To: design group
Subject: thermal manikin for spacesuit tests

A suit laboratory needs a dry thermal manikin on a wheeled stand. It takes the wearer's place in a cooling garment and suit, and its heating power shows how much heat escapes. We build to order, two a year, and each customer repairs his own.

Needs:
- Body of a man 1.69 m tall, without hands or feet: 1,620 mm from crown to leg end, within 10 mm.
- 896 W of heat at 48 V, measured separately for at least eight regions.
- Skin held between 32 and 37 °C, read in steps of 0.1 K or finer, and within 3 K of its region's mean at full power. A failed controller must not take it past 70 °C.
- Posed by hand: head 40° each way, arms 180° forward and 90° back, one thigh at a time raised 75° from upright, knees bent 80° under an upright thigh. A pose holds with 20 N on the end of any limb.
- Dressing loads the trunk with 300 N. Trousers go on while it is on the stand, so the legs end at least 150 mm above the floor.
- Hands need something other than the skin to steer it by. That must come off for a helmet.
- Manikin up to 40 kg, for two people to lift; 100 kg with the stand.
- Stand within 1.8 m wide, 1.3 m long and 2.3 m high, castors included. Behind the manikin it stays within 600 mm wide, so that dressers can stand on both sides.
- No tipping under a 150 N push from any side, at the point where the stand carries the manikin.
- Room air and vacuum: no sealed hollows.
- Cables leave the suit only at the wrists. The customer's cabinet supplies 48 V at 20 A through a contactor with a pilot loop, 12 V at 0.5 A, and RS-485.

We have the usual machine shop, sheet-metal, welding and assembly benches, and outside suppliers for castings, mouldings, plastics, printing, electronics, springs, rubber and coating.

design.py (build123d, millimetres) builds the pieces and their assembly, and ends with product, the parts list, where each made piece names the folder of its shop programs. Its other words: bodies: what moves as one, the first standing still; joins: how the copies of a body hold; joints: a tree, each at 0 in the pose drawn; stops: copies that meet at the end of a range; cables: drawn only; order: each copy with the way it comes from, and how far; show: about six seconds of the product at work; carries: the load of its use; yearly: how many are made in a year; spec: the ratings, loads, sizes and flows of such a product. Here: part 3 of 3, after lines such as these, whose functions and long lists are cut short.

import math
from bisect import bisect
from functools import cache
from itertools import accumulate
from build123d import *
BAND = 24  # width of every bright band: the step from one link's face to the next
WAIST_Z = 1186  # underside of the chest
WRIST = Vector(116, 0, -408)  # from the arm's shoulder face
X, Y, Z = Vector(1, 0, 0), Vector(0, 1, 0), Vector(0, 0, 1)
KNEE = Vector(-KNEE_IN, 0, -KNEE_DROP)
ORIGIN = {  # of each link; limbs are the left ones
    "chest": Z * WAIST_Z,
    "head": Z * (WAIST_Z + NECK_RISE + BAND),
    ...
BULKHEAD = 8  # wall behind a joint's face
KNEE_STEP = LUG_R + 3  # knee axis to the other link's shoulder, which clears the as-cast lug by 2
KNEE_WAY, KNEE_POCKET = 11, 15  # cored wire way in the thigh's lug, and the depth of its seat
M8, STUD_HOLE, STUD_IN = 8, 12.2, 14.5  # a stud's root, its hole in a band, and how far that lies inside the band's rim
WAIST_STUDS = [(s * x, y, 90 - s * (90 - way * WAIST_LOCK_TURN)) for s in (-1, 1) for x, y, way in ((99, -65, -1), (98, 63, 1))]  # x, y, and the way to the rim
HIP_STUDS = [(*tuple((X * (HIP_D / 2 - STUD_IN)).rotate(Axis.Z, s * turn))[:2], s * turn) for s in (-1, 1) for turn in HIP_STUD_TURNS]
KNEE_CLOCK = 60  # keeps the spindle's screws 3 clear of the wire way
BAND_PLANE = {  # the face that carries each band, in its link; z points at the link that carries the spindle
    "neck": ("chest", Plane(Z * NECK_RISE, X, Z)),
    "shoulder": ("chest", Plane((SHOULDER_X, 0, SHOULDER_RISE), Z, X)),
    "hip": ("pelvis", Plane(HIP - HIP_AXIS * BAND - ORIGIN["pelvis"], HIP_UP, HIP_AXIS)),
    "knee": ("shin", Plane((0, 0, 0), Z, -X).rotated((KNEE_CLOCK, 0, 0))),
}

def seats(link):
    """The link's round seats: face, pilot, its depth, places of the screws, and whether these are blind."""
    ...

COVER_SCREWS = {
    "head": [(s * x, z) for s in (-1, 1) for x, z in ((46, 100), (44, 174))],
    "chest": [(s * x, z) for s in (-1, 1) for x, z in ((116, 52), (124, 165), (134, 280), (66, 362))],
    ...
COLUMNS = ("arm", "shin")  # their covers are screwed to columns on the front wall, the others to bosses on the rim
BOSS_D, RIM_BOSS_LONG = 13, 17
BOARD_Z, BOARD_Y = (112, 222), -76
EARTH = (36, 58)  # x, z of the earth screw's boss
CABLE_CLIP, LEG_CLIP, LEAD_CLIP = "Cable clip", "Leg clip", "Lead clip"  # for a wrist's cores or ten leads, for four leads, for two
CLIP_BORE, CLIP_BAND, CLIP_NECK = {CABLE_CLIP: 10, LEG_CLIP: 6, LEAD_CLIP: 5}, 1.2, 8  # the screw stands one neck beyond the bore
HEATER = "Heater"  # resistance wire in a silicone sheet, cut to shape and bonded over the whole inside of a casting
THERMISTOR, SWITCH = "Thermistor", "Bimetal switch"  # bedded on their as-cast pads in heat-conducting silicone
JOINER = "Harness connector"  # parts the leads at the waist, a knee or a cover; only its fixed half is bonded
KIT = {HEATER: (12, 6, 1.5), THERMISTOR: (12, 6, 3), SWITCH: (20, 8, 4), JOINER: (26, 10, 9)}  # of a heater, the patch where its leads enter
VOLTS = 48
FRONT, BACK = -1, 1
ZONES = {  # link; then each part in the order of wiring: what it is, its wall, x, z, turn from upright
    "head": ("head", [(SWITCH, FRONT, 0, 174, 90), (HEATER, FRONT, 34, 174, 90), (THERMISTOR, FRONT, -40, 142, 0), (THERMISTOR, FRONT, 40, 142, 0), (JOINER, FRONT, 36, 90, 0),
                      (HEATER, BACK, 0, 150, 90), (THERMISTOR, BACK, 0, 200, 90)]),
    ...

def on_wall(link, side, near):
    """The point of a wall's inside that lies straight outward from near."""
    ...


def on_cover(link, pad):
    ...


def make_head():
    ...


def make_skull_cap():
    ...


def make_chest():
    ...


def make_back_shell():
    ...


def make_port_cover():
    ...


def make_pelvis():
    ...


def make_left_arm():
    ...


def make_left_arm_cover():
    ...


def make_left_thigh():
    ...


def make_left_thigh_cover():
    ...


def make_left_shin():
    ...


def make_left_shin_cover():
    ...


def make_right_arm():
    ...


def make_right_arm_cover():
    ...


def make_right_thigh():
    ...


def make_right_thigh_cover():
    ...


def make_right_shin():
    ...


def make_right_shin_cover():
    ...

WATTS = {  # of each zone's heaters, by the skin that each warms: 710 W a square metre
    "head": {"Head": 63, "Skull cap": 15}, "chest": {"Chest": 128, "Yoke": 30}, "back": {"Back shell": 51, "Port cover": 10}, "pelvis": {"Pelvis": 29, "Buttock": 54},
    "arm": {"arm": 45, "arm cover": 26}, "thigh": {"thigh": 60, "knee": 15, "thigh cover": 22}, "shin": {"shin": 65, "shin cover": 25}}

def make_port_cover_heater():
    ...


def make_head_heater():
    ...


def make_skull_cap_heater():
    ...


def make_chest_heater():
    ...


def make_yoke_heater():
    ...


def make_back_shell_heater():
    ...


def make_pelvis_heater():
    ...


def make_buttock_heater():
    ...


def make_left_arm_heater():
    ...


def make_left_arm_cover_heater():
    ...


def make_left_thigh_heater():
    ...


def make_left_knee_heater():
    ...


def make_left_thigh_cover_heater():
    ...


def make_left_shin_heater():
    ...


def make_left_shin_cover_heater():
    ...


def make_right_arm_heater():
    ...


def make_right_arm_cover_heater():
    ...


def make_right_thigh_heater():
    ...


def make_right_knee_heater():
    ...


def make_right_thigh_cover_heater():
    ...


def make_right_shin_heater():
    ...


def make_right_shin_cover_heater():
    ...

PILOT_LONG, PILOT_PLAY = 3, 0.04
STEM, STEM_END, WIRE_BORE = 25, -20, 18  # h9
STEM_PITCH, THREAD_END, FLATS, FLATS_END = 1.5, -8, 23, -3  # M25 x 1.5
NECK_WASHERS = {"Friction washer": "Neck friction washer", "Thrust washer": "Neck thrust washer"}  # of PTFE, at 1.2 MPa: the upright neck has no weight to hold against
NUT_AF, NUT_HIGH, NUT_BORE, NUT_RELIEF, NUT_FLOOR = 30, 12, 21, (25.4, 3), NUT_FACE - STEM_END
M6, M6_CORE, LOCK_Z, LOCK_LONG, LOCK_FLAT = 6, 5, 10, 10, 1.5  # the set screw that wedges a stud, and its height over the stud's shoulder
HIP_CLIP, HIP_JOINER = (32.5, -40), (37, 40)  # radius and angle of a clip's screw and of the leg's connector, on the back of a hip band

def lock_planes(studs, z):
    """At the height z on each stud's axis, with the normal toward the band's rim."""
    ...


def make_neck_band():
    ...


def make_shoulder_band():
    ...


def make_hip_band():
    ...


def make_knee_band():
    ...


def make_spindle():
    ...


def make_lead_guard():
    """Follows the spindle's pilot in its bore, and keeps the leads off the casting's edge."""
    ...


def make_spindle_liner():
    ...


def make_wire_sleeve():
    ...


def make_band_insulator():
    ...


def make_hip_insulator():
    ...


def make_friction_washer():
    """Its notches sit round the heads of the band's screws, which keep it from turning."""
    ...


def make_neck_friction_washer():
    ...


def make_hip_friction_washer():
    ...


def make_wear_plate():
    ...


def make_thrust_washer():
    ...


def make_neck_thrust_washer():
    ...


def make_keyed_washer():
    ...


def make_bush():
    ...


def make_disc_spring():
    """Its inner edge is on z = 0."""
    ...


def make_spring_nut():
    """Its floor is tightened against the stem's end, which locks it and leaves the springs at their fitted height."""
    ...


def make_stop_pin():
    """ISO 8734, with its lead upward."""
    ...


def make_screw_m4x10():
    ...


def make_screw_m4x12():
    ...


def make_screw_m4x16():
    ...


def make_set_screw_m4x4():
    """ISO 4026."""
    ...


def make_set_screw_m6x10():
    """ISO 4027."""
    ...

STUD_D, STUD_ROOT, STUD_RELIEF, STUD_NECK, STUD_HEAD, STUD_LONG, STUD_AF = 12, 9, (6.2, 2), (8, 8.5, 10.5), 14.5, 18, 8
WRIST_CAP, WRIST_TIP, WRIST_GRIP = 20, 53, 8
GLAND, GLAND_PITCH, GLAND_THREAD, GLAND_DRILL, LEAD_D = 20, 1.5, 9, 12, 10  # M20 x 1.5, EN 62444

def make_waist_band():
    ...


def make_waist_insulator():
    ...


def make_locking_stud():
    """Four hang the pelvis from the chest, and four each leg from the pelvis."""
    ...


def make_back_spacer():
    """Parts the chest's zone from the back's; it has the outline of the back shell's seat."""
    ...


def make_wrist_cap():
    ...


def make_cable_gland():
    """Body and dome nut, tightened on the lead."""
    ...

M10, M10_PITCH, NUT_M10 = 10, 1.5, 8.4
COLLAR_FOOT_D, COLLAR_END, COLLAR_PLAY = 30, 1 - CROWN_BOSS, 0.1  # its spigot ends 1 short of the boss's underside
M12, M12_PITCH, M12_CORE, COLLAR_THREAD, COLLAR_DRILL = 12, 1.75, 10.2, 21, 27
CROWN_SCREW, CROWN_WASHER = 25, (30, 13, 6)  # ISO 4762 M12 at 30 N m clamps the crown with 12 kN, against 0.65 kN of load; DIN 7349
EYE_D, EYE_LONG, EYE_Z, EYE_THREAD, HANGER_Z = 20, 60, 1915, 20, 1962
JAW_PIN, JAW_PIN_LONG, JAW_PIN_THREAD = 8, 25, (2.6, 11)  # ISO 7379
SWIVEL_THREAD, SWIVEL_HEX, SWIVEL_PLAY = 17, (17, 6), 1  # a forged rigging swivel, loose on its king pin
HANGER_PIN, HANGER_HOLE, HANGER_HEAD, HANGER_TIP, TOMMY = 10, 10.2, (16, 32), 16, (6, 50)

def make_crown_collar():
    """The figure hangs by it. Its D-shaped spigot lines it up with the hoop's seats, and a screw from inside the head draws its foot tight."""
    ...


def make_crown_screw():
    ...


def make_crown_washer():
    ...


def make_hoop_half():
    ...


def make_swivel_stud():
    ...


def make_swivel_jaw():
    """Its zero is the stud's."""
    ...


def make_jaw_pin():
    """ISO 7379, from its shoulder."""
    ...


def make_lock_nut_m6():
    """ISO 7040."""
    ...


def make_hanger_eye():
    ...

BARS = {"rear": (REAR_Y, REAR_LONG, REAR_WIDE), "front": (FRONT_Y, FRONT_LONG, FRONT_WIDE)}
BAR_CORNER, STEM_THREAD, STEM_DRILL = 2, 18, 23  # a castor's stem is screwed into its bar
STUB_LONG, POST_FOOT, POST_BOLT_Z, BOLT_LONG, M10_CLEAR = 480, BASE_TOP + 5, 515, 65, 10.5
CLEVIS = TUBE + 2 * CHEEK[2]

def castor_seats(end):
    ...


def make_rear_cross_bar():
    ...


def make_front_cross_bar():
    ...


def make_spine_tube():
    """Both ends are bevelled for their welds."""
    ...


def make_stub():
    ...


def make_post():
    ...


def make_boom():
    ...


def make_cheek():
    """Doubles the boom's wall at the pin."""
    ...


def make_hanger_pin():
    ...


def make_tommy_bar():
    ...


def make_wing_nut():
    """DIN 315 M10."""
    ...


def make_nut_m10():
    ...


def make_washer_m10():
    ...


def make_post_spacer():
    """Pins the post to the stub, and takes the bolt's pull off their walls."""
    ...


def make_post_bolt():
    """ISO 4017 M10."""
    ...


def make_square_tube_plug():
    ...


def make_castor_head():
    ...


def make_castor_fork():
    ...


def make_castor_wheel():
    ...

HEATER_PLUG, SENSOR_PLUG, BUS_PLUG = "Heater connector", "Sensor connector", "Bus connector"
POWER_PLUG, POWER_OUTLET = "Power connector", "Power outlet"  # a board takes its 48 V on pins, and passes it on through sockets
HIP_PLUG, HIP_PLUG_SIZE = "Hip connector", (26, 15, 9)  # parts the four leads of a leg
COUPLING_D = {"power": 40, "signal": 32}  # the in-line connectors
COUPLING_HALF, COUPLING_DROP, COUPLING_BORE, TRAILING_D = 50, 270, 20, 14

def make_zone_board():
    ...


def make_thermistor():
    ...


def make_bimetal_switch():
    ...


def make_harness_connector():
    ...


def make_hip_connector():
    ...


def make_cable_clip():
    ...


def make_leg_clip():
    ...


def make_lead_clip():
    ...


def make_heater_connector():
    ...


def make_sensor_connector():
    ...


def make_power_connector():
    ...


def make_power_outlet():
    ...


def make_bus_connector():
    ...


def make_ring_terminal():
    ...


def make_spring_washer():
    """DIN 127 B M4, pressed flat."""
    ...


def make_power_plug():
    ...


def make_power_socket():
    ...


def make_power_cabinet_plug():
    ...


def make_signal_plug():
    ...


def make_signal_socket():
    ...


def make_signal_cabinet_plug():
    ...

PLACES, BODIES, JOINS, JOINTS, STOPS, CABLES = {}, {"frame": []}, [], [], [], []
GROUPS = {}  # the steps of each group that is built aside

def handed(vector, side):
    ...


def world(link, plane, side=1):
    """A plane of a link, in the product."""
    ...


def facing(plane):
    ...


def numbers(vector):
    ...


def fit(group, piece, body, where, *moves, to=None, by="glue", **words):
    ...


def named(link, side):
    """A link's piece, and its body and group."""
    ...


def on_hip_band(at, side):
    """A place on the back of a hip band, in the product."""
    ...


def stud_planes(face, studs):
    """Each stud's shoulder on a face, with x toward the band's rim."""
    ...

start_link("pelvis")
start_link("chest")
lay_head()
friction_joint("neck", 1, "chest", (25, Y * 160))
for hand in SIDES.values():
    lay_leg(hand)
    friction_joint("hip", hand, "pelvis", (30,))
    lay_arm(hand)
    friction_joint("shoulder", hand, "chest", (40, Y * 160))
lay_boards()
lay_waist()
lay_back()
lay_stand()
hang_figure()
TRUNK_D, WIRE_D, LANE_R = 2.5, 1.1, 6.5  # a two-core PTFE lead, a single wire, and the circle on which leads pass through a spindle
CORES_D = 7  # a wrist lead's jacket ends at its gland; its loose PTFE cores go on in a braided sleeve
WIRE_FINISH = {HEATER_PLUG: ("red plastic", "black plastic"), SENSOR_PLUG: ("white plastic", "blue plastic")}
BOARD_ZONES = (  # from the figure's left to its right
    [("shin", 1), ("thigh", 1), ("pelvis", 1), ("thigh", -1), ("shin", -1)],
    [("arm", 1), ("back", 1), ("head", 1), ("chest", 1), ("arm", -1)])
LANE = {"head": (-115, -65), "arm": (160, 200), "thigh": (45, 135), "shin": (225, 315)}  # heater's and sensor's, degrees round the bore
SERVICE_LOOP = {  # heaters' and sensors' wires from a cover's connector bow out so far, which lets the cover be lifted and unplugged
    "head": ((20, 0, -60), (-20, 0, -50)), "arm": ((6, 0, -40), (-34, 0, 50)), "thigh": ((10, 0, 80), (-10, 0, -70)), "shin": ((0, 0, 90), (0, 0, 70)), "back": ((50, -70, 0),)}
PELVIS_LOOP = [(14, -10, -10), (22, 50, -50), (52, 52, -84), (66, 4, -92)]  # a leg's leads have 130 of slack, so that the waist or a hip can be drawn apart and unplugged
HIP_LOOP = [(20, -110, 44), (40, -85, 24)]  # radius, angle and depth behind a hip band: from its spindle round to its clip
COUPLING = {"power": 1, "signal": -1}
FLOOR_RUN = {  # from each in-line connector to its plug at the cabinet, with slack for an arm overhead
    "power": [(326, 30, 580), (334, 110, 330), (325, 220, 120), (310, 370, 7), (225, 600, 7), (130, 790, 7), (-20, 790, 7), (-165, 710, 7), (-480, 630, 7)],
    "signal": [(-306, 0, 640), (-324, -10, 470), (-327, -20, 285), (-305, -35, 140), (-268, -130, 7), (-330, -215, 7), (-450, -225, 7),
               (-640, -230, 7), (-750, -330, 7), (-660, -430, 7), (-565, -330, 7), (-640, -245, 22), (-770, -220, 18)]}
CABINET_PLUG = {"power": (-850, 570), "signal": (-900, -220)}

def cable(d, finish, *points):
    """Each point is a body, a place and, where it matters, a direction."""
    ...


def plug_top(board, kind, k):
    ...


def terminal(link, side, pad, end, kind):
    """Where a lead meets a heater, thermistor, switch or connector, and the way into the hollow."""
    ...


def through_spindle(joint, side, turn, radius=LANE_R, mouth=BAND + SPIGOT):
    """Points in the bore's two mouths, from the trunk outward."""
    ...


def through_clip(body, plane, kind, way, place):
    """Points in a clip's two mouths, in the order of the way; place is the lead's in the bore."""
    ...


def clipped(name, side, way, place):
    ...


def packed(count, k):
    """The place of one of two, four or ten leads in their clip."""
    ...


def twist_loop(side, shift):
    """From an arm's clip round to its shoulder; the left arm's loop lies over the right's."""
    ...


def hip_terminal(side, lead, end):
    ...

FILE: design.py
def trunk_ways(zone, side, kind, start):
    """From a board's plug to the hollow in which the zone lies; a leg's leads are in two lengths, which meet at its hip connector."""
    link, second = ZONES[zone][0], kind == SENSOR_PLUG
    at = lambda owner, x, y, z, *way: (named(owner, side)[1], handed(ORIGIN[owner] + Vector(x, y, z), side), *(handed(w, side) for w in way))
    x, z, lead, pair = start.X * side, start.Z - WAIST_Z, second + 2 * (zone == "shin"), packed(2, second)
    if zone == "back":
        return [[]]
    if zone == "chest":
        return [[at("chest", x - 12, -38, z - 8)] if second else [at("chest", x + 20, -34, z), at("chest", 84, -34, z + 8)]]
    if zone == "head":
        x = 6 * second - 3
        return [[at("chest", x, -40, 276), *clipped("neck", 1, Z, pair), at("chest", x, -36, 342), *through_spindle("neck", side, LANE[zone][second]),
                 at("head", x, -12, 44), at("head", x, -30, 90), *clipped("head", 1, Z, pair), at("head", -20 * second, -54, 158)]]
    if zone == "arm":
        y = 4 * second - 6
        down = [at(link, 30, y, -30), at(link, 41, y - 4, -72), *clipped("arm", side, -Z, pair), at(link, 76, -10, -140)] + [at(link, 99, -6, -208)] * second
        return [[at("chest", x - 20, -40, z + 20), *twist_loop(side, Vector(0, 3.3, 3.4 * second - 1.7)), *through_spindle("shoulder", side, LANE[zone][second]), *down]]
    waist = [*([at("chest", x * 0.55, -50, 79)] * (link != "pelvis") if second else [at("chest", x * 0.8, -26, 110, -Z), at("chest", x * 0.5, -34, 88)]),
             *clipped("waist", 1, -Z, packed(10, 8 + second if link == "pelvis" else lead + 4 * (side > 0))), at("chest", x * 0.2, -52 - 4 * second, 6)]
    if link == "pelvis":
        return [[*waist, at(link, -8, -24, -50 - 4 * second), at(link, -26, -24, -100 - 4 * second), at(link, -46 - 4 * second, -44, -70)]]
    seat, spread, (inlet, off), (outlet, _) = world(*BAND_PLANE["hip"], side), Vector(lead % 2, 0, lead // 2) * 3, hip_terminal(side, lead, -1), hip_terminal(side, lead, 1)
    behind = lambda radius, turn, deep: ("torso", seat.from_local_coords((X * (radius + spread.X)).rotate(Axis.Z, turn) - Z * (deep + spread.Z)))
    upper = [*waist, *(at("pelvis", *(Vector(point) + spread)) for point in PELVIS_LOOP), ("torso", inlet, -off)]
    lower = [("torso", outlet, off), behind(38, 5, 24), *through_clip("torso", on_hip_band(HIP_CLIP, side), LEG_CLIP, -seat.y_dir, packed(4, lead)), *(behind(*point) for point in HIP_LOOP[::-1]),
             *through_spindle("hip", side, LANE[zone][second]), at("thigh", 20 + spread.X, -30 + spread.Z, -60), *clipped("thigh", side, -Z, packed(4, lead))]
    if zone == "thigh":
        return [upper, [*lower, at("thigh", 30 - 34 * second, -40, -146)]]
    y = 3 * second - 1.5
    knee = [at("thigh", KNEE.X - KNEE_WAY - 1, y, KNEE.Z + rise, -Z) for rise in (KNEE_STEP + 15, 12)]
    return [upper, [*lower, at("thigh", y, -26, -180), *clipped("knee", side, -Z, pair), at("thigh", -10, y - 18, -260), *knee, *through_spindle("knee", side, 150 + KNEE_CLOCK + 60 * second, 3, BAND - 3),
                    at("shin", 34, y, -16, -Z), at("shin", 33, y - 6, -76), *clipped("shin", side, -Z, pair), at("shin", 16, y - 14, -140)]]


def along_wall(link, side, wall, a, b, rise):
    """Points that keep a wire on the front wall under the chest's boards, or beside a limb's columns."""
    a, b = (handed(p, side) - ORIGIN[link] for p in (a, b))
    if link == "chest":
        way = [on_wall(link, FRONT, a + (b - a) * ((x - a.X) / (b.X - a.X))) for x in (-110, -55, 0, 55, 110) if min(a.X, b.X) + 20 < x < max(a.X, b.X) - 20]
        way = [p - Vector(p.X, p.Y, 0).normalized() * rise for p in way]
    else:
        way = [on_wall(link, wall, Vector(x + BOSS_D, 0, z)) - Y * wall * rise for x, z in COVER_SCREWS[link] if (a.Z - z) * (b.Z - z) < 0]
    return [handed(ORIGIN[link] + p, side) for p in sorted(way, key=lambda p: (p - a).length)]


def wire_zone(board, k, zone, side):
    """The switch lies first in the line of the heaters, which are in parallel; the thermistors are in series."""
    link, listed = ZONES[zone]
    body = named(link, side)[1]
    for kind in (HEATER_PLUG, SENSOR_PLUG):
        chain = [pad for pad in listed if pad[0] == JOINER and zone != "back" or (pad[0] == THERMISTOR) == (kind == SENSOR_PLUG)]
        start, (end, inward) = plug_top(board, kind, k), terminal(link, side, chain[0], -1, kind)
        ways = trunk_ways(zone, side, kind, start)
        ways[0].insert(0, ("torso", start, Y))
        ways[-1].append((body, end, -inward))
        for way in ways:
            cable(TRUNK_D, WIRE_FINISH[kind][0], *way)
        for first, second in zip(chain, chain[1:]):
            (a, off), (b, on) = terminal(link, side, first, 1, kind), terminal(link, side, second, -1, kind)
            rise, to_cover = 18 if zone == "back" else 10, on_cover(link, second) and (not on_cover(link, first) or first[0] == JOINER)
            if to_cover:
                between = [(body, (a + b) / 2 + handed(Vector(SERVICE_LOOP[zone][kind == SENSOR_PLUG]), side))]
            elif (b - a).length > 4 * rise:
                way = along_wall(link, side, first[1], a, b, rise) if zone in ("chest", *COLUMNS) else []
                out, into = ((way or [b])[0] - a).normalized(), (b - (way or [a])[-1]).normalized()
                between = [(body, a + (off + out) * rise, out), *((body, p) for p in way), (body, b + (on - into) * rise, into)]
            else:
                between = []
            beside = (off.cross(Z).normalized() if off.dot(on) < 0 else (off + on).cross(b - a).normalized()) * WIRE_D * 0.6
            for shift, finish in zip((beside, -beside), WIRE_FINISH[kind]):
                cable(WIRE_D, finish, *((body, at + shift, *way) for _, at, *way in ((body, a, off), *between, (body, b, -on))))


def wire_wrist(kind, side):
    """Cabinet plug, trailing cable, in-line connector, and the lead up the arm to the upper board; then on to the lower."""
    body, inlet = f"{kind} connector", POWER_PLUG if kind == "power" else BUS_PLUG
    at = lambda link, x, y, z, *way: (named(link, side)[1], handed(ORIGIN[link] + Vector(x, y, z), side), *(handed(w, side) for w in way))
    mate = Plane(handed(ORIGIN["arm"] + WRIST, side) - Z * COUPLING_DROP, X, Z)
    lying = Plane((*CABINET_PLUG[kind], COUPLING_D[kind] / 2), Y, X)
    fit("all", f"{kind.capitalize()} plug", body, mate, Y * -60)
    fit("all", f"{kind.capitalize()} socket", body, facing(mate), Z * -30)
    fit("all", f"{kind.capitalize()} cabinet plug", "frame", lying, Z * 60)  # in use it sits in the cabinet
    wrist = mate.origin + Z * (COUPLING_DROP - WRIST_CAP - 6 * LEAD_D)
    JOINTS.append({"name": body, "type": "hinge", "on": named("arm", side)[1], "moves": body, "at": numbers(wrist), "axis": [1, 0, 0], "slack": True})  # it hangs on its lead, which bends every way
    clamp = COUPLING_HALF - COUPLING_BORE
    cable(TRAILING_D, "dark grey rubber" if kind == "power" else "grey rubber", (body, mate.offset(-clamp).origin, -Z), (body, mate.offset(-2 * COUPLING_HALF).origin, -Z),
          *(("frame", Vector(point)) for point in FLOOR_RUN[kind]), *(("frame", lying.offset(z).origin, -X) for z in (COUPLING_HALF + 10, clamp)))
    gland = at("arm", WRIST.X, 0, WRIST.Z + 24, Z)
    cable(LEAD_D, "#8290b4 plastic" if kind == "power" else "grey rubber", (body, mate.offset(clamp).origin, Z), (body, mate.offset(2 * COUPLING_HALF).origin, Z), at("arm", WRIST.X, 0, WRIST.Z - WRIST_CAP, Z), gland)
    cable(CORES_D, "black plastic", gland, at("arm", 131, 0, -314, Z), at("arm", 129, 0, -208), at("arm", 101, 0, -128), at("arm", 68, 0, -55), at("arm", 42, 0, -13),
          *((owner, point, *(-w for w in way)) for owner, point, *way in [*twist_loop(side, Y * -1.4), *through_spindle("shoulder", side, 0, 1)][::-1]),
          at("chest", 16, -52, 284), at("chest", 52, -24, 258), ("torso", plug_top(1, inlet, 0), -Y))
    out, back = plug_top(1, POWER_OUTLET if kind == "power" else BUS_PLUG, -1), plug_top(0, inlet, 0)
    cable(8 if kind == "power" else 5, "black rubber", ("torso", out, Y), ("torso", (out + back) / 2 + Y * 42, -Z), ("torso", back, -Y))


for board, zones in enumerate(BOARD_ZONES):
    for channel, owner in enumerate(zones):
        wire_zone(board, channel, *owner)
for kind, hand in COUPLING.items():
    wire_wrist(kind, hand)
EARTH_END = ORIGIN["chest"] + Vector(EARTH[0] + 18, BOARD_Y + 2.5, EARTH[1])
cable(3, "green plastic", ("torso", plug_top(1, POWER_PLUG, 0) + X * 3, Y), ("torso", ORIGIN["chest"] + Vector(92, -34, 200), -Z), ("torso", ORIGIN["chest"] + Vector(90, -56, 84), -Z), ("torso", EARTH_END, -X))


def copies(name, shape):
    return [at * shape for at in PLACES[name]]


if __name__ == "__main__":
    assembly = Compound(children=[
        PLACES["Pelvis"][0] * make_pelvis(),  # Pelvis-1
        *copies("Bimetal switch", make_bimetal_switch()),  # Bimetal switch
        PLACES["Head heater"][0] * make_head_heater(),  # Head heater-1
        PLACES["Skull cap heater"][0] * make_skull_cap_heater(),  # Skull cap heater-1
        PLACES["Chest heater"][0] * make_chest_heater(),  # Chest heater-1
        PLACES["Yoke heater"][0] * make_yoke_heater(),  # Yoke heater-1
        PLACES["Back shell heater"][0] * make_back_shell_heater(),  # Back shell heater-1
        PLACES["Port cover heater"][0] * make_port_cover_heater(),  # Port cover heater-1
        PLACES["Pelvis heater"][0] * make_pelvis_heater(),  # Pelvis heater-1
        PLACES["Buttock heater"][0] * make_buttock_heater(),  # Buttock heater-1
        PLACES["Left arm heater"][0] * make_left_arm_heater(),  # Left arm heater-1
        PLACES["Left arm cover heater"][0] * make_left_arm_cover_heater(),  # Left arm cover heater-1
        PLACES["Left thigh heater"][0] * make_left_thigh_heater(),  # Left thigh heater-1
        PLACES["Left knee heater"][0] * make_left_knee_heater(),  # Left knee heater-1
        PLACES["Left thigh cover heater"][0] * make_left_thigh_cover_heater(),  # Left thigh cover heater-1
        PLACES["Left shin heater"][0] * make_left_shin_heater(),  # Left shin heater-1
        PLACES["Left shin cover heater"][0] * make_left_shin_cover_heater(),  # Left shin cover heater-1
        PLACES["Right arm heater"][0] * make_right_arm_heater(),  # Right arm heater-1
        PLACES["Right arm cover heater"][0] * make_right_arm_cover_heater(),  # Right arm cover heater-1
        PLACES["Right thigh heater"][0] * make_right_thigh_heater(),  # Right thigh heater-1
        PLACES["Right knee heater"][0] * make_right_knee_heater(),  # Right knee heater-1
        PLACES["Right thigh cover heater"][0] * make_right_thigh_cover_heater(),  # Right thigh cover heater-1
        PLACES["Right shin heater"][0] * make_right_shin_heater(),  # Right shin heater-1
        PLACES["Right shin cover heater"][0] * make_right_shin_cover_heater(),  # Right shin cover heater-1
        *copies("Thermistor", make_thermistor()),  # Thermistor
        *copies("Harness connector", make_harness_connector()),  # Harness connector
        PLACES["Chest"][0] * make_chest(),  # Chest-1
        PLACES["Back shell"][0] * make_back_shell(),  # Back shell-1
        PLACES["Head"][0] * make_head(),  # Head-1
        PLACES["Skull cap"][0] * make_skull_cap(),  # Skull cap-1
        PLACES["Crown collar"][0] * make_crown_collar(),  # Crown collar-1
        PLACES["Crown washer"][0] * make_crown_washer(),  # Crown washer-1
        PLACES["Crown screw"][0] * make_crown_screw(),  # Crown screw-1
        *copies("Hoop half", make_hoop_half()),  # Hoop half
        *copies("Set screw M4x4", make_set_screw_m4x4()),  # Set screw M4x4
        *copies("Screw M4x16", make_screw_m4x16()),  # Screw M4x16
        *copies("Lead guard", make_lead_guard()),  # Lead guard
        *copies("Spindle", make_spindle()),  # Spindle
        *copies("Stop pin", make_stop_pin()),  # Stop pin
        *copies("Spindle liner", make_spindle_liner()),  # Spindle liner
        *copies("Screw M4x12", make_screw_m4x12()),  # Screw M4x12

        PLACES["Neck band"][0] * make_neck_band(),  # Neck band-1
        *copies("Bush", make_bush()),  # Bush
        *copies("Band insulator", make_band_insulator()),  # Band insulator
        *copies("Friction washer", make_friction_washer()),  # Friction washer
        *copies("Thrust washer", make_thrust_washer()),  # Thrust washer
        *copies("Keyed washer", make_keyed_washer()),  # Keyed washer
        *copies("Disc spring", make_disc_spring()),  # Disc spring
        *copies("Spring nut", make_spring_nut()),  # Spring nut
        PLACES["Neck friction washer"][0] * make_neck_friction_washer(),  # Neck friction washer-1
        PLACES["Neck thrust washer"][0] * make_neck_thrust_washer(),  # Neck thrust washer-1
        PLACES["Left shin"][0] * make_left_shin(),  # Left shin-1
        PLACES["Left shin cover"][0] * make_left_shin_cover(),  # Left shin cover-1
        PLACES["Left thigh"][0] * make_left_thigh(),  # Left thigh-1
        PLACES["Left thigh cover"][0] * make_left_thigh_cover(),  # Left thigh cover-1
        *copies("Wire sleeve", make_wire_sleeve()),  # Wire sleeve
        *copies("Screw M4x10", make_screw_m4x10()),  # Screw M4x10
        *copies("Knee band", make_knee_band()),  # Knee band
        *copies("Wear plate", make_wear_plate()),  # Wear plate
        *copies("Hip band", make_hip_band()),  # Hip band
        *copies("Hip insulator", make_hip_insulator()),  # Hip insulator
        *copies("Hip friction washer", make_hip_friction_washer()),  # Hip friction washer
        PLACES["Left arm"][0] * make_left_arm(),  # Left arm-1
        PLACES["Left arm cover"][0] * make_left_arm_cover(),  # Left arm cover-1
        *copies("Wrist cap", make_wrist_cap()),  # Wrist cap
        *copies("Cable gland", make_cable_gland()),  # Cable gland
        *copies("Shoulder band", make_shoulder_band()),  # Shoulder band
        PLACES["Right shin"][0] * make_right_shin(),  # Right shin-1
        PLACES["Right shin cover"][0] * make_right_shin_cover(),  # Right shin cover-1
        PLACES["Right thigh"][0] * make_right_thigh(),  # Right thigh-1
        PLACES["Right thigh cover"][0] * make_right_thigh_cover(),  # Right thigh cover-1
        PLACES["Right arm"][0] * make_right_arm(),  # Right arm-1
        PLACES["Right arm cover"][0] * make_right_arm_cover(),  # Right arm cover-1
        PLACES["Nut M10"][0] * make_nut_m10(),  # Nut M10-1
        PLACES["Hanger eye"][0] * make_hanger_eye(),  # Hanger eye-1
        PLACES["Swivel stud"][0] * make_swivel_stud(),  # Swivel stud-1
        PLACES["Swivel jaw"][0] * make_swivel_jaw(),  # Swivel jaw-1
        PLACES["Jaw pin"][0] * make_jaw_pin(),  # Jaw pin-1
        PLACES["Lock nut M6"][0] * make_lock_nut_m6(),  # Lock nut M6-1
        *copies("Zone board", make_zone_board()),  # Zone board
        *copies("Heater connector", make_heater_connector()),  # Heater connector
        *copies("Sensor connector", make_sensor_connector()),  # Sensor connector
        *copies("Power connector", make_power_connector()),  # Power connector
        *copies("Power outlet", make_power_outlet()),  # Power outlet
        *copies("Bus connector", make_bus_connector()),  # Bus connector
        PLACES["Ring terminal"][0] * make_ring_terminal(),  # Ring terminal-1
        PLACES["Spring washer"][0] * make_spring_washer(),  # Spring washer-1
        *copies("Cable clip", make_cable_clip()),  # Cable clip
        *copies("Leg clip", make_leg_clip()),  # Leg clip
        *copies("Lead clip", make_lead_clip()),  # Lead clip
        *copies("Hip connector", make_hip_connector()),  # Hip connector
        PLACES["Waist band"][0] * make_waist_band(),  # Waist band-1
        *copies("Locking stud", make_locking_stud()),  # Locking stud
        PLACES["Waist insulator"][0] * make_waist_insulator(),  # Waist insulator-1
        *copies("Set screw M6x10", make_set_screw_m6x10()),  # Set screw M6x10
        PLACES["Back spacer"][0] * make_back_spacer(),  # Back spacer-1
        PLACES["Port cover"][0] * make_port_cover(),  # Port cover-1
        PLACES["Rear cross bar"][0] * make_rear_cross_bar(),  # Rear cross bar-1
        PLACES["Spine tube"][0] * make_spine_tube(),  # Spine tube-1
        PLACES["Front cross bar"][0] * make_front_cross_bar(),  # Front cross bar-1
        PLACES["Stub"][0] * make_stub(),  # Stub-1
        PLACES["Post"][0] * make_post(),  # Post-1
        PLACES["Boom"][0] * make_boom(),  # Boom-1
        *copies("Cheek", make_cheek()),  # Cheek
        *copies("Castor head", make_castor_head()),  # Castor head
        *copies("Castor fork", make_castor_fork()),  # Castor fork
        *copies("Castor wheel", make_castor_wheel()),  # Castor wheel
        PLACES["Post spacer"][0] * make_post_spacer(),  # Post spacer-1
        *copies("Washer M10", make_washer_m10()),  # Washer M10
        PLACES["Post bolt"][0] * make_post_bolt(),  # Post bolt-1
        *copies("Square tube plug", make_square_tube_plug()),  # Square tube plug
        PLACES["Hanger pin"][0] * make_hanger_pin(),  # Hanger pin-1
        PLACES["Tommy bar"][0] * make_tommy_bar(),  # Tommy bar-1
        PLACES["Wing nut"][0] * make_wing_nut(),  # Wing nut-1
        PLACES["Power plug"][0] * make_power_plug(),  # Power plug-1
        PLACES["Power socket"][0] * make_power_socket(),  # Power socket-1
        PLACES["Power cabinet plug"][0] * make_power_cabinet_plug(),  # Power cabinet plug-1
        PLACES["Signal plug"][0] * make_signal_plug(),  # Signal plug-1
        PLACES["Signal socket"][0] * make_signal_socket(),  # Signal socket-1
        PLACES["Signal cabinet plug"][0] * make_signal_cabinet_plug(),  # Signal cabinet plug-1
    ])


def made(name, material, finish, **words):
    return {name: {"folder": name.lower().replace(" ", "_"), "material": material, "finish": finish, **words}}


def bought(name, what, material, finish, grams, **words):
    return {name: {"bought": what, "material": material, "finish": finish, "grams": grams, **words}}


def thread(male, d, pitch, start, end):
    return {"male": male, "d": d, "pitch": pitch, "from": [0, 0, start], "to": [0, 0, end]}


def tapping(plane, d, pitch, depth):
    """A thread that runs from a plane's origin along its normal."""
    return {"male": False, "d": d, "pitch": pitch, "from": numbers(plane.origin), "to": numbers(plane.offset(depth).origin)}


def stud_threads(face, studs):
    return [tapping(facing(stud), M8, 1.25, BULKHEAD) for stud in stud_planes(face, studs)]


def lock_threads(studs, z):
    return [tapping(plane.offset(STUD_IN), M6, 1, STUD_HOLE / 2 - STUD_IN) for plane in lock_planes(studs, z)]


CASTINGS = ["Head", "Skull cap", "Back shell", "Port cover", *(f"{hand} {link}{part}" for hand in ("Left", "Right") for link in ("arm", "thigh", "shin") for part in ("", " cover"))]
BRIGHT = ["Neck band", "Shoulder band", "Knee band"]
PHENOLIC = ["Band insulator", "Hip insulator", "Waist insulator", "Back spacer", "Friction washer", "Hip friction washer", "Thrust washer", "Lead guard"]
WELDED = ["Spine tube", "Stub", "Post", "Boom", "Cheek"]
CASTOR = "swivel castor, stem or bolt hole 50 x 18, M10 x 15, brake, 40 kg"
SWIVEL = "forged rigging swivel, M10 stud and 14 mm jaw, working load 200 kg"
HEATERS = {f"{hand}{part} heater": watts for zone, parts in WATTS.items() for hand in (("Left ", "Right ") if zone in ("arm", "thigh", "shin") else ("",)) for part, watts in parts.items()}
PIECES = [
    made("Chest", "aluminium A356", "#2c2b2f paint", threads=stud_threads(Plane.XY.offset(BULKHEAD), WAIST_STUDS)),
    made("Pelvis", "aluminium A356", "#2c2b2f paint", threads=[hole for plane, *_ in seats("pelvis") for hole in stud_threads(plane, HIP_STUDS)]),
    *(made(name, "aluminium A356", "#2c2b2f paint") for name in CASTINGS),
    *(made(name, "aluminium 6061-T6", "polished aluminium") for name in BRIGHT),
    *(made(name, "phenolic laminate", "#3b2a20 plastic") for name in PHENOLIC),
    *(made(name, "PTFE", "white plastic") for name in NECK_WASHERS.values()),
    *(made(name, "mild steel S235", "#55565c paint") for name in WELDED),
    *(made(name, "stainless steel 304", "stainless steel") for name in ("Wear plate", "Keyed washer", "Hoop half")),
    made("Spindle", "stainless steel 303", "stainless steel", threads=[thread(True, STEM, STEM_PITCH, STEM_END, THREAD_END)]),
    made("Hanger pin", "stainless steel 303", "stainless steel", threads=[thread(True, HANGER_PIN, M10_PITCH, -CLEVIS - HANGER_TIP, 3 - CLEVIS)]),
    made("Wrist cap", "aluminium 6061-T6", "polished aluminium", threads=[thread(False, GLAND, GLAND_PITCH, -PILOT_LONG, GLAND_THREAD - PILOT_LONG)]),
    made("Waist band", "aluminium 6061-T6", "polished aluminium", threads=lock_threads(WAIST_STUDS, BAND - LOCK_Z)),
    made("Hip band", "aluminium 6061-T6", "polished aluminium", threads=lock_threads(HIP_STUDS, LOCK_Z)),
    made("Locking stud", "stainless steel 303", "stainless steel", threads=[thread(True, M8, 1.25, -STUD_ROOT, -STUD_RELIEF[1])]),
    made("Spring nut", "brass C360", "brass", threads=[thread(False, STEM, STEM_PITCH, 0, NUT_FLOOR - NUT_RELIEF[1])]),
    made("Crown collar", "stainless steel 303", "stainless steel", threads=[thread(False, M12, M12_PITCH, COLLAR_END, COLLAR_END + COLLAR_THREAD)]),
    made("Hanger eye", "stainless steel 303", "stainless steel", threads=[thread(False, M10, M10_PITCH, 0, EYE_THREAD)]),
    *(made(f"{end.capitalize()} cross bar", "mild steel S235", "#55565c paint", threads=[tapping(facing(seat), M10, M10_PITCH, STEM_THREAD) for seat in castor_seats(end)]) for end in BARS),
    made("Post spacer", "stainless steel 303", "stainless steel"),
    made("Zone board", "FR4", "green"),
    {f"Screw M4x{long}": {"bought": f"ISO4762 M4x{long}"} for long in (10, 12, 16)},
    {"Tommy bar": {"bought": "ISO2338 6x50"}, "Set screw M4x4": {"bought": "ISO4026 M4x4"}, "Lock nut M6": {"bought": "ISO7040 M6"}, "Wing nut": {"bought": "DIN315 M10"},
     "Nut M10": {"bought": "ISO4032 M10"}, "Washer M10": {"bought": "ISO7089 M10"}, "Post bolt": {"bought": f"ISO4017 M10x{BOLT_LONG}"},
     "Crown screw": {"bought": f"ISO4762 M12x{CROWN_SCREW}"}},
    bought("Crown washer", "heavy washer DIN 7349 M12, 13 x 30 x 6", "zinc steel", "zinc steel", 27),
    bought("Stop pin", "hardened dowel pin 8 m6 x 24, steel, ISO 8734", "hardened steel, 60 HRC", "ground steel", 9.4),
    bought("Bush", "flanged plain bush 25 x 28 x 16.5, flange 35, plastic", "filled pa6 with solid lubricant", "dark grey plastic", 3.74),
    bought("Disc spring", "disc spring DIN 2093 C 50 x 25.4 x 1.25, free height 2.85, 1550 N", "spring steel", "blackened steel", 14.3),
    bought("Set screw M6x10", "set screw M6 x 10, cone point, ISO 4027, 45H", "hardened steel", "zinc steel", 1.4, threads=[thread(True, M6, 1, 0, (M6 - LOCK_FLAT) / 2 - LOCK_LONG)]),
    bought("Swivel stud", SWIVEL, "alloy steel", "blackened steel", 30, threads=[thread(True, M10, M10_PITCH, 0, SWIVEL_THREAD)]),
    bought("Swivel jaw", SWIVEL, "alloy steel", "blackened steel", 75),
    bought("Jaw pin", "shoulder screw 8 x 25, M6, ISO 7379, 12.9", "alloy steel", "blackened steel", 17, threads=[thread(True, M6, 1, -JAW_PIN_THREAD[0], -JAW_PIN_THREAD[1])]),
    *(bought(kind, f"nylon P-clip {CLIP_BORE[kind]} mm, 10 wide, M4, black", "pa6", "black plastic", grams, flexible=True) for kind, grams in ((CABLE_CLIP, 0.85), (LEG_CLIP, 0.65), (LEAD_CLIP, 0.6))),
    bought("Cable gland", "brass cable gland M20 x 1.5, cable 7 to 13 mm, IP68", "brass", "nickel", 47, threads=[thread(True, GLAND, GLAND_PITCH, 0, -7)]),
    bought("Castor head", CASTOR, "zinc steel", "zinc steel", 37, threads=[thread(True, 10, 1.5, 0, 15)]),
    bought("Castor fork", CASTOR, "zinc steel", "zinc steel", 57),
    bought("Castor wheel", CASTOR, "rubber", "grey", 32),
    bought("Square tube plug", "tube end plug or cap, plug for tube 50 x 50 x 1-2.5", "polyethylene", "#55565c plastic", 14.3),
    {name: {"bought": f"wire-wound silicone heater sheet {KIT[HEATER][2]} thick, cut to shape, {VOLTS} V {watts} W", "material": "silicone", "finish": "#c8502d plastic", "flexible": True} for name, watts in HEATERS.items()},
    bought(THERMISTOR, "surface thermistor NTC 3k, matched to 0.1 C, in an aluminium tab", "aluminium", "aluminium", 1),
    bought(SWITCH, "bimetal thermal cut-out switch, opens at 60 C, 48 V 4 A", "PBT-GF30", "white plastic", 2),
    bought(JOINER, "Micro-Fit 3.0 in-line connector, 4 way plug and socket, keyed and latching, 5 A", "PA6", "black plastic", 2),
    bought(HIP_PLUG, "Micro-Fit 3.0 in-line connector, 8 way plug and socket, keyed and latching, 5 A", "PA6", "black plastic", 3.5),
    bought(HEATER_PLUG, "JST VH connector, 2 way header and plug, 10 A", "PA6", "white plastic", 1.5),
    bought(SENSOR_PLUG, "JST XH connector, 2 way header and plug, 3 A", "PA6", "white plastic", 0.6),
    bought(BUS_PLUG, "JST XH connector, 4 way header and plug, 3 A", "PA6", "white plastic", 1),
    bought(POWER_PLUG, "XT60 connector, upright male header and female lead end, 30 A", "PA6", "yellow plastic", 7),
    bought(POWER_OUTLET, "XT60 connector, upright female header and male lead end, 30 A", "PA6", "yellow plastic", 7),
    bought("Spindle liner", "polyamide tube 18 x 16, cut to 52", "PA12", "white plastic", 2.8),
    bought("Wire sleeve", "silicone tube 11 x 8, cut to 18", "silicone", "white plastic", 0.9),
    bought("Spring washer", "spring lock washer M4, DIN 127 B, 4.1 x 7.6 x 0.9", "zinc steel", "zinc steel", 0.186),
    bought("Ring terminal", "earth ring terminal, 4.3 hole, for 2.5 mm2 wire", "copper, tinned", "tin", 0.8),
    *(bought(f"Power {half}", "round in-line connector pair, shell 28, 3 way 35 A and 2 pilot contacts, pins in the plug", "brass", "nickel", 120) for half in ("plug", "socket")),
    *(bought(f"Signal {half}", "round in-line connector pair, shell 20, 4 way, 5 A, pins in the plug", "brass", "nickel", 75) for half in ("plug", "socket")),
    bought("Power cabinet plug", "round cable plug with pins, shell 28, 3 way 35 A and 2 pilot contacts", "brass", "nickel", 120),
    bought("Signal cabinet plug", "round cable plug with pins, shell 20, 4 way, 5 A", "brass", "nickel", 75),
]


def in_order(group):
    """The groups that a group is built from, each before its first use."""
    inner = [copy[1:] for step in GROUPS[group] for copy in step["put"] if copy.startswith("@")]
    return [step for name in inner for step in (*in_order(name), {"group": name, "steps": GROUPS[name]})]


def head(turn):
    """The figure hangs by its head, which turns in the swivel while the chest is held still."""
    return {"neck": turn, "swivel": turn}


def arms(left, right):
    """Both shoulders, with the connectors hanging plumb from the wrists."""
    return {"left shoulder": left, "power connector": -left, "right shoulder": right, "signal connector": -right}


product = {
    "name": "Thermal manikin for spacesuit tests",
    "yearly": 2,
    "pieces": {name: piece for listed in PIECES for name, piece in listed.items()},
    "bodies": BODIES,
    "joins": JOINS,  # the screws of spindles and bands, the studs and their set screws, the spring nuts, the crown screw, the swivel's stud and the castors also get thread lock
    "joints": JOINTS,
    "stops": STOPS,
    # There are no motors: each joint is set by hand. The cabinet is left out, and both trailing cables end at its plugs.
    # 48 V, 20 A heater rail: cabinet fuse and contactor, which its stop button drops; power cable, left wrist, upper board, link, lower board. Its third core earths the chest.
    # Every live half has sockets. The two short pilot pins of the wrist's plug are bridged, and close the contactor's coil through the cable: the rail is dead before the coupling parts.
    # 12 V, 0.5 A logging rail and RS-485: cabinet, isolated there from the heater rail; signal cable, right wrist, upper board, link, lower board.
    # 5 V, 0.5 A: a converter on each board, fed from either rail through a fuse.
    # 22 heaters, 896 W in 10 zones: one fuse, shunt, power meter and MOSFET a zone, 3.3 A at most; a red lead reaches its bimetal switch, and a pair of wires goes on from heater to heater.
    # 30 thermistors: one input of a 12-bit converter a zone, 0.03 K a step; a white lead reaches its three in series.
    # Head, arms and hips unplug at the boards, legs at their hip connectors, pelvis, shins and covers at their harness connectors; each plug passes the spring nut, washers and bush of its joint.
    # A P-clip grips every lead on each side of each joint that it crosses, and at the waist; the glands grip the wrists' leads.
    "cables": CABLES,
    "order": [*in_order("all"), *GROUPS["all"]],  # each link's leads are drawn in before its cover closes
    "show": [
        {"move": arms(-120, -120) | head(30), "seconds": 1.2},
        {"move": arms(40, -30) | head(-30) | {"left hip": -100, "right knee": 80}, "seconds": 1.3},
        {"move": arms(0, 0) | head(0) | {"right knee": 0}, "seconds": 0.7},
        {"move": arms(-30, 40) | {"right hip": -100}, "seconds": 1},
        {"move": {"left hip": 0}, "seconds": 0.9},
        {"move": {"left knee": 80}, "seconds": 0.6},
        {"move": arms(0, 0) | {"right hip": 0, "left knee": 0}, "seconds": 1},
    ],
    "carries": [{"on": ["Chest-1"], "newtons": 300}],  # the cooling garment, and a hand that draws it on; a pressure suit stands in a support of its own
    "spec": {"grams": 82000, "volts": VOLTS, "watts": sum(HEATERS.values()), "hot": {f"{name}-1": 45 for name in HEATERS}},  # a heater at full power, 0.2 W a square centimetre at most, on skin at 37 C
}
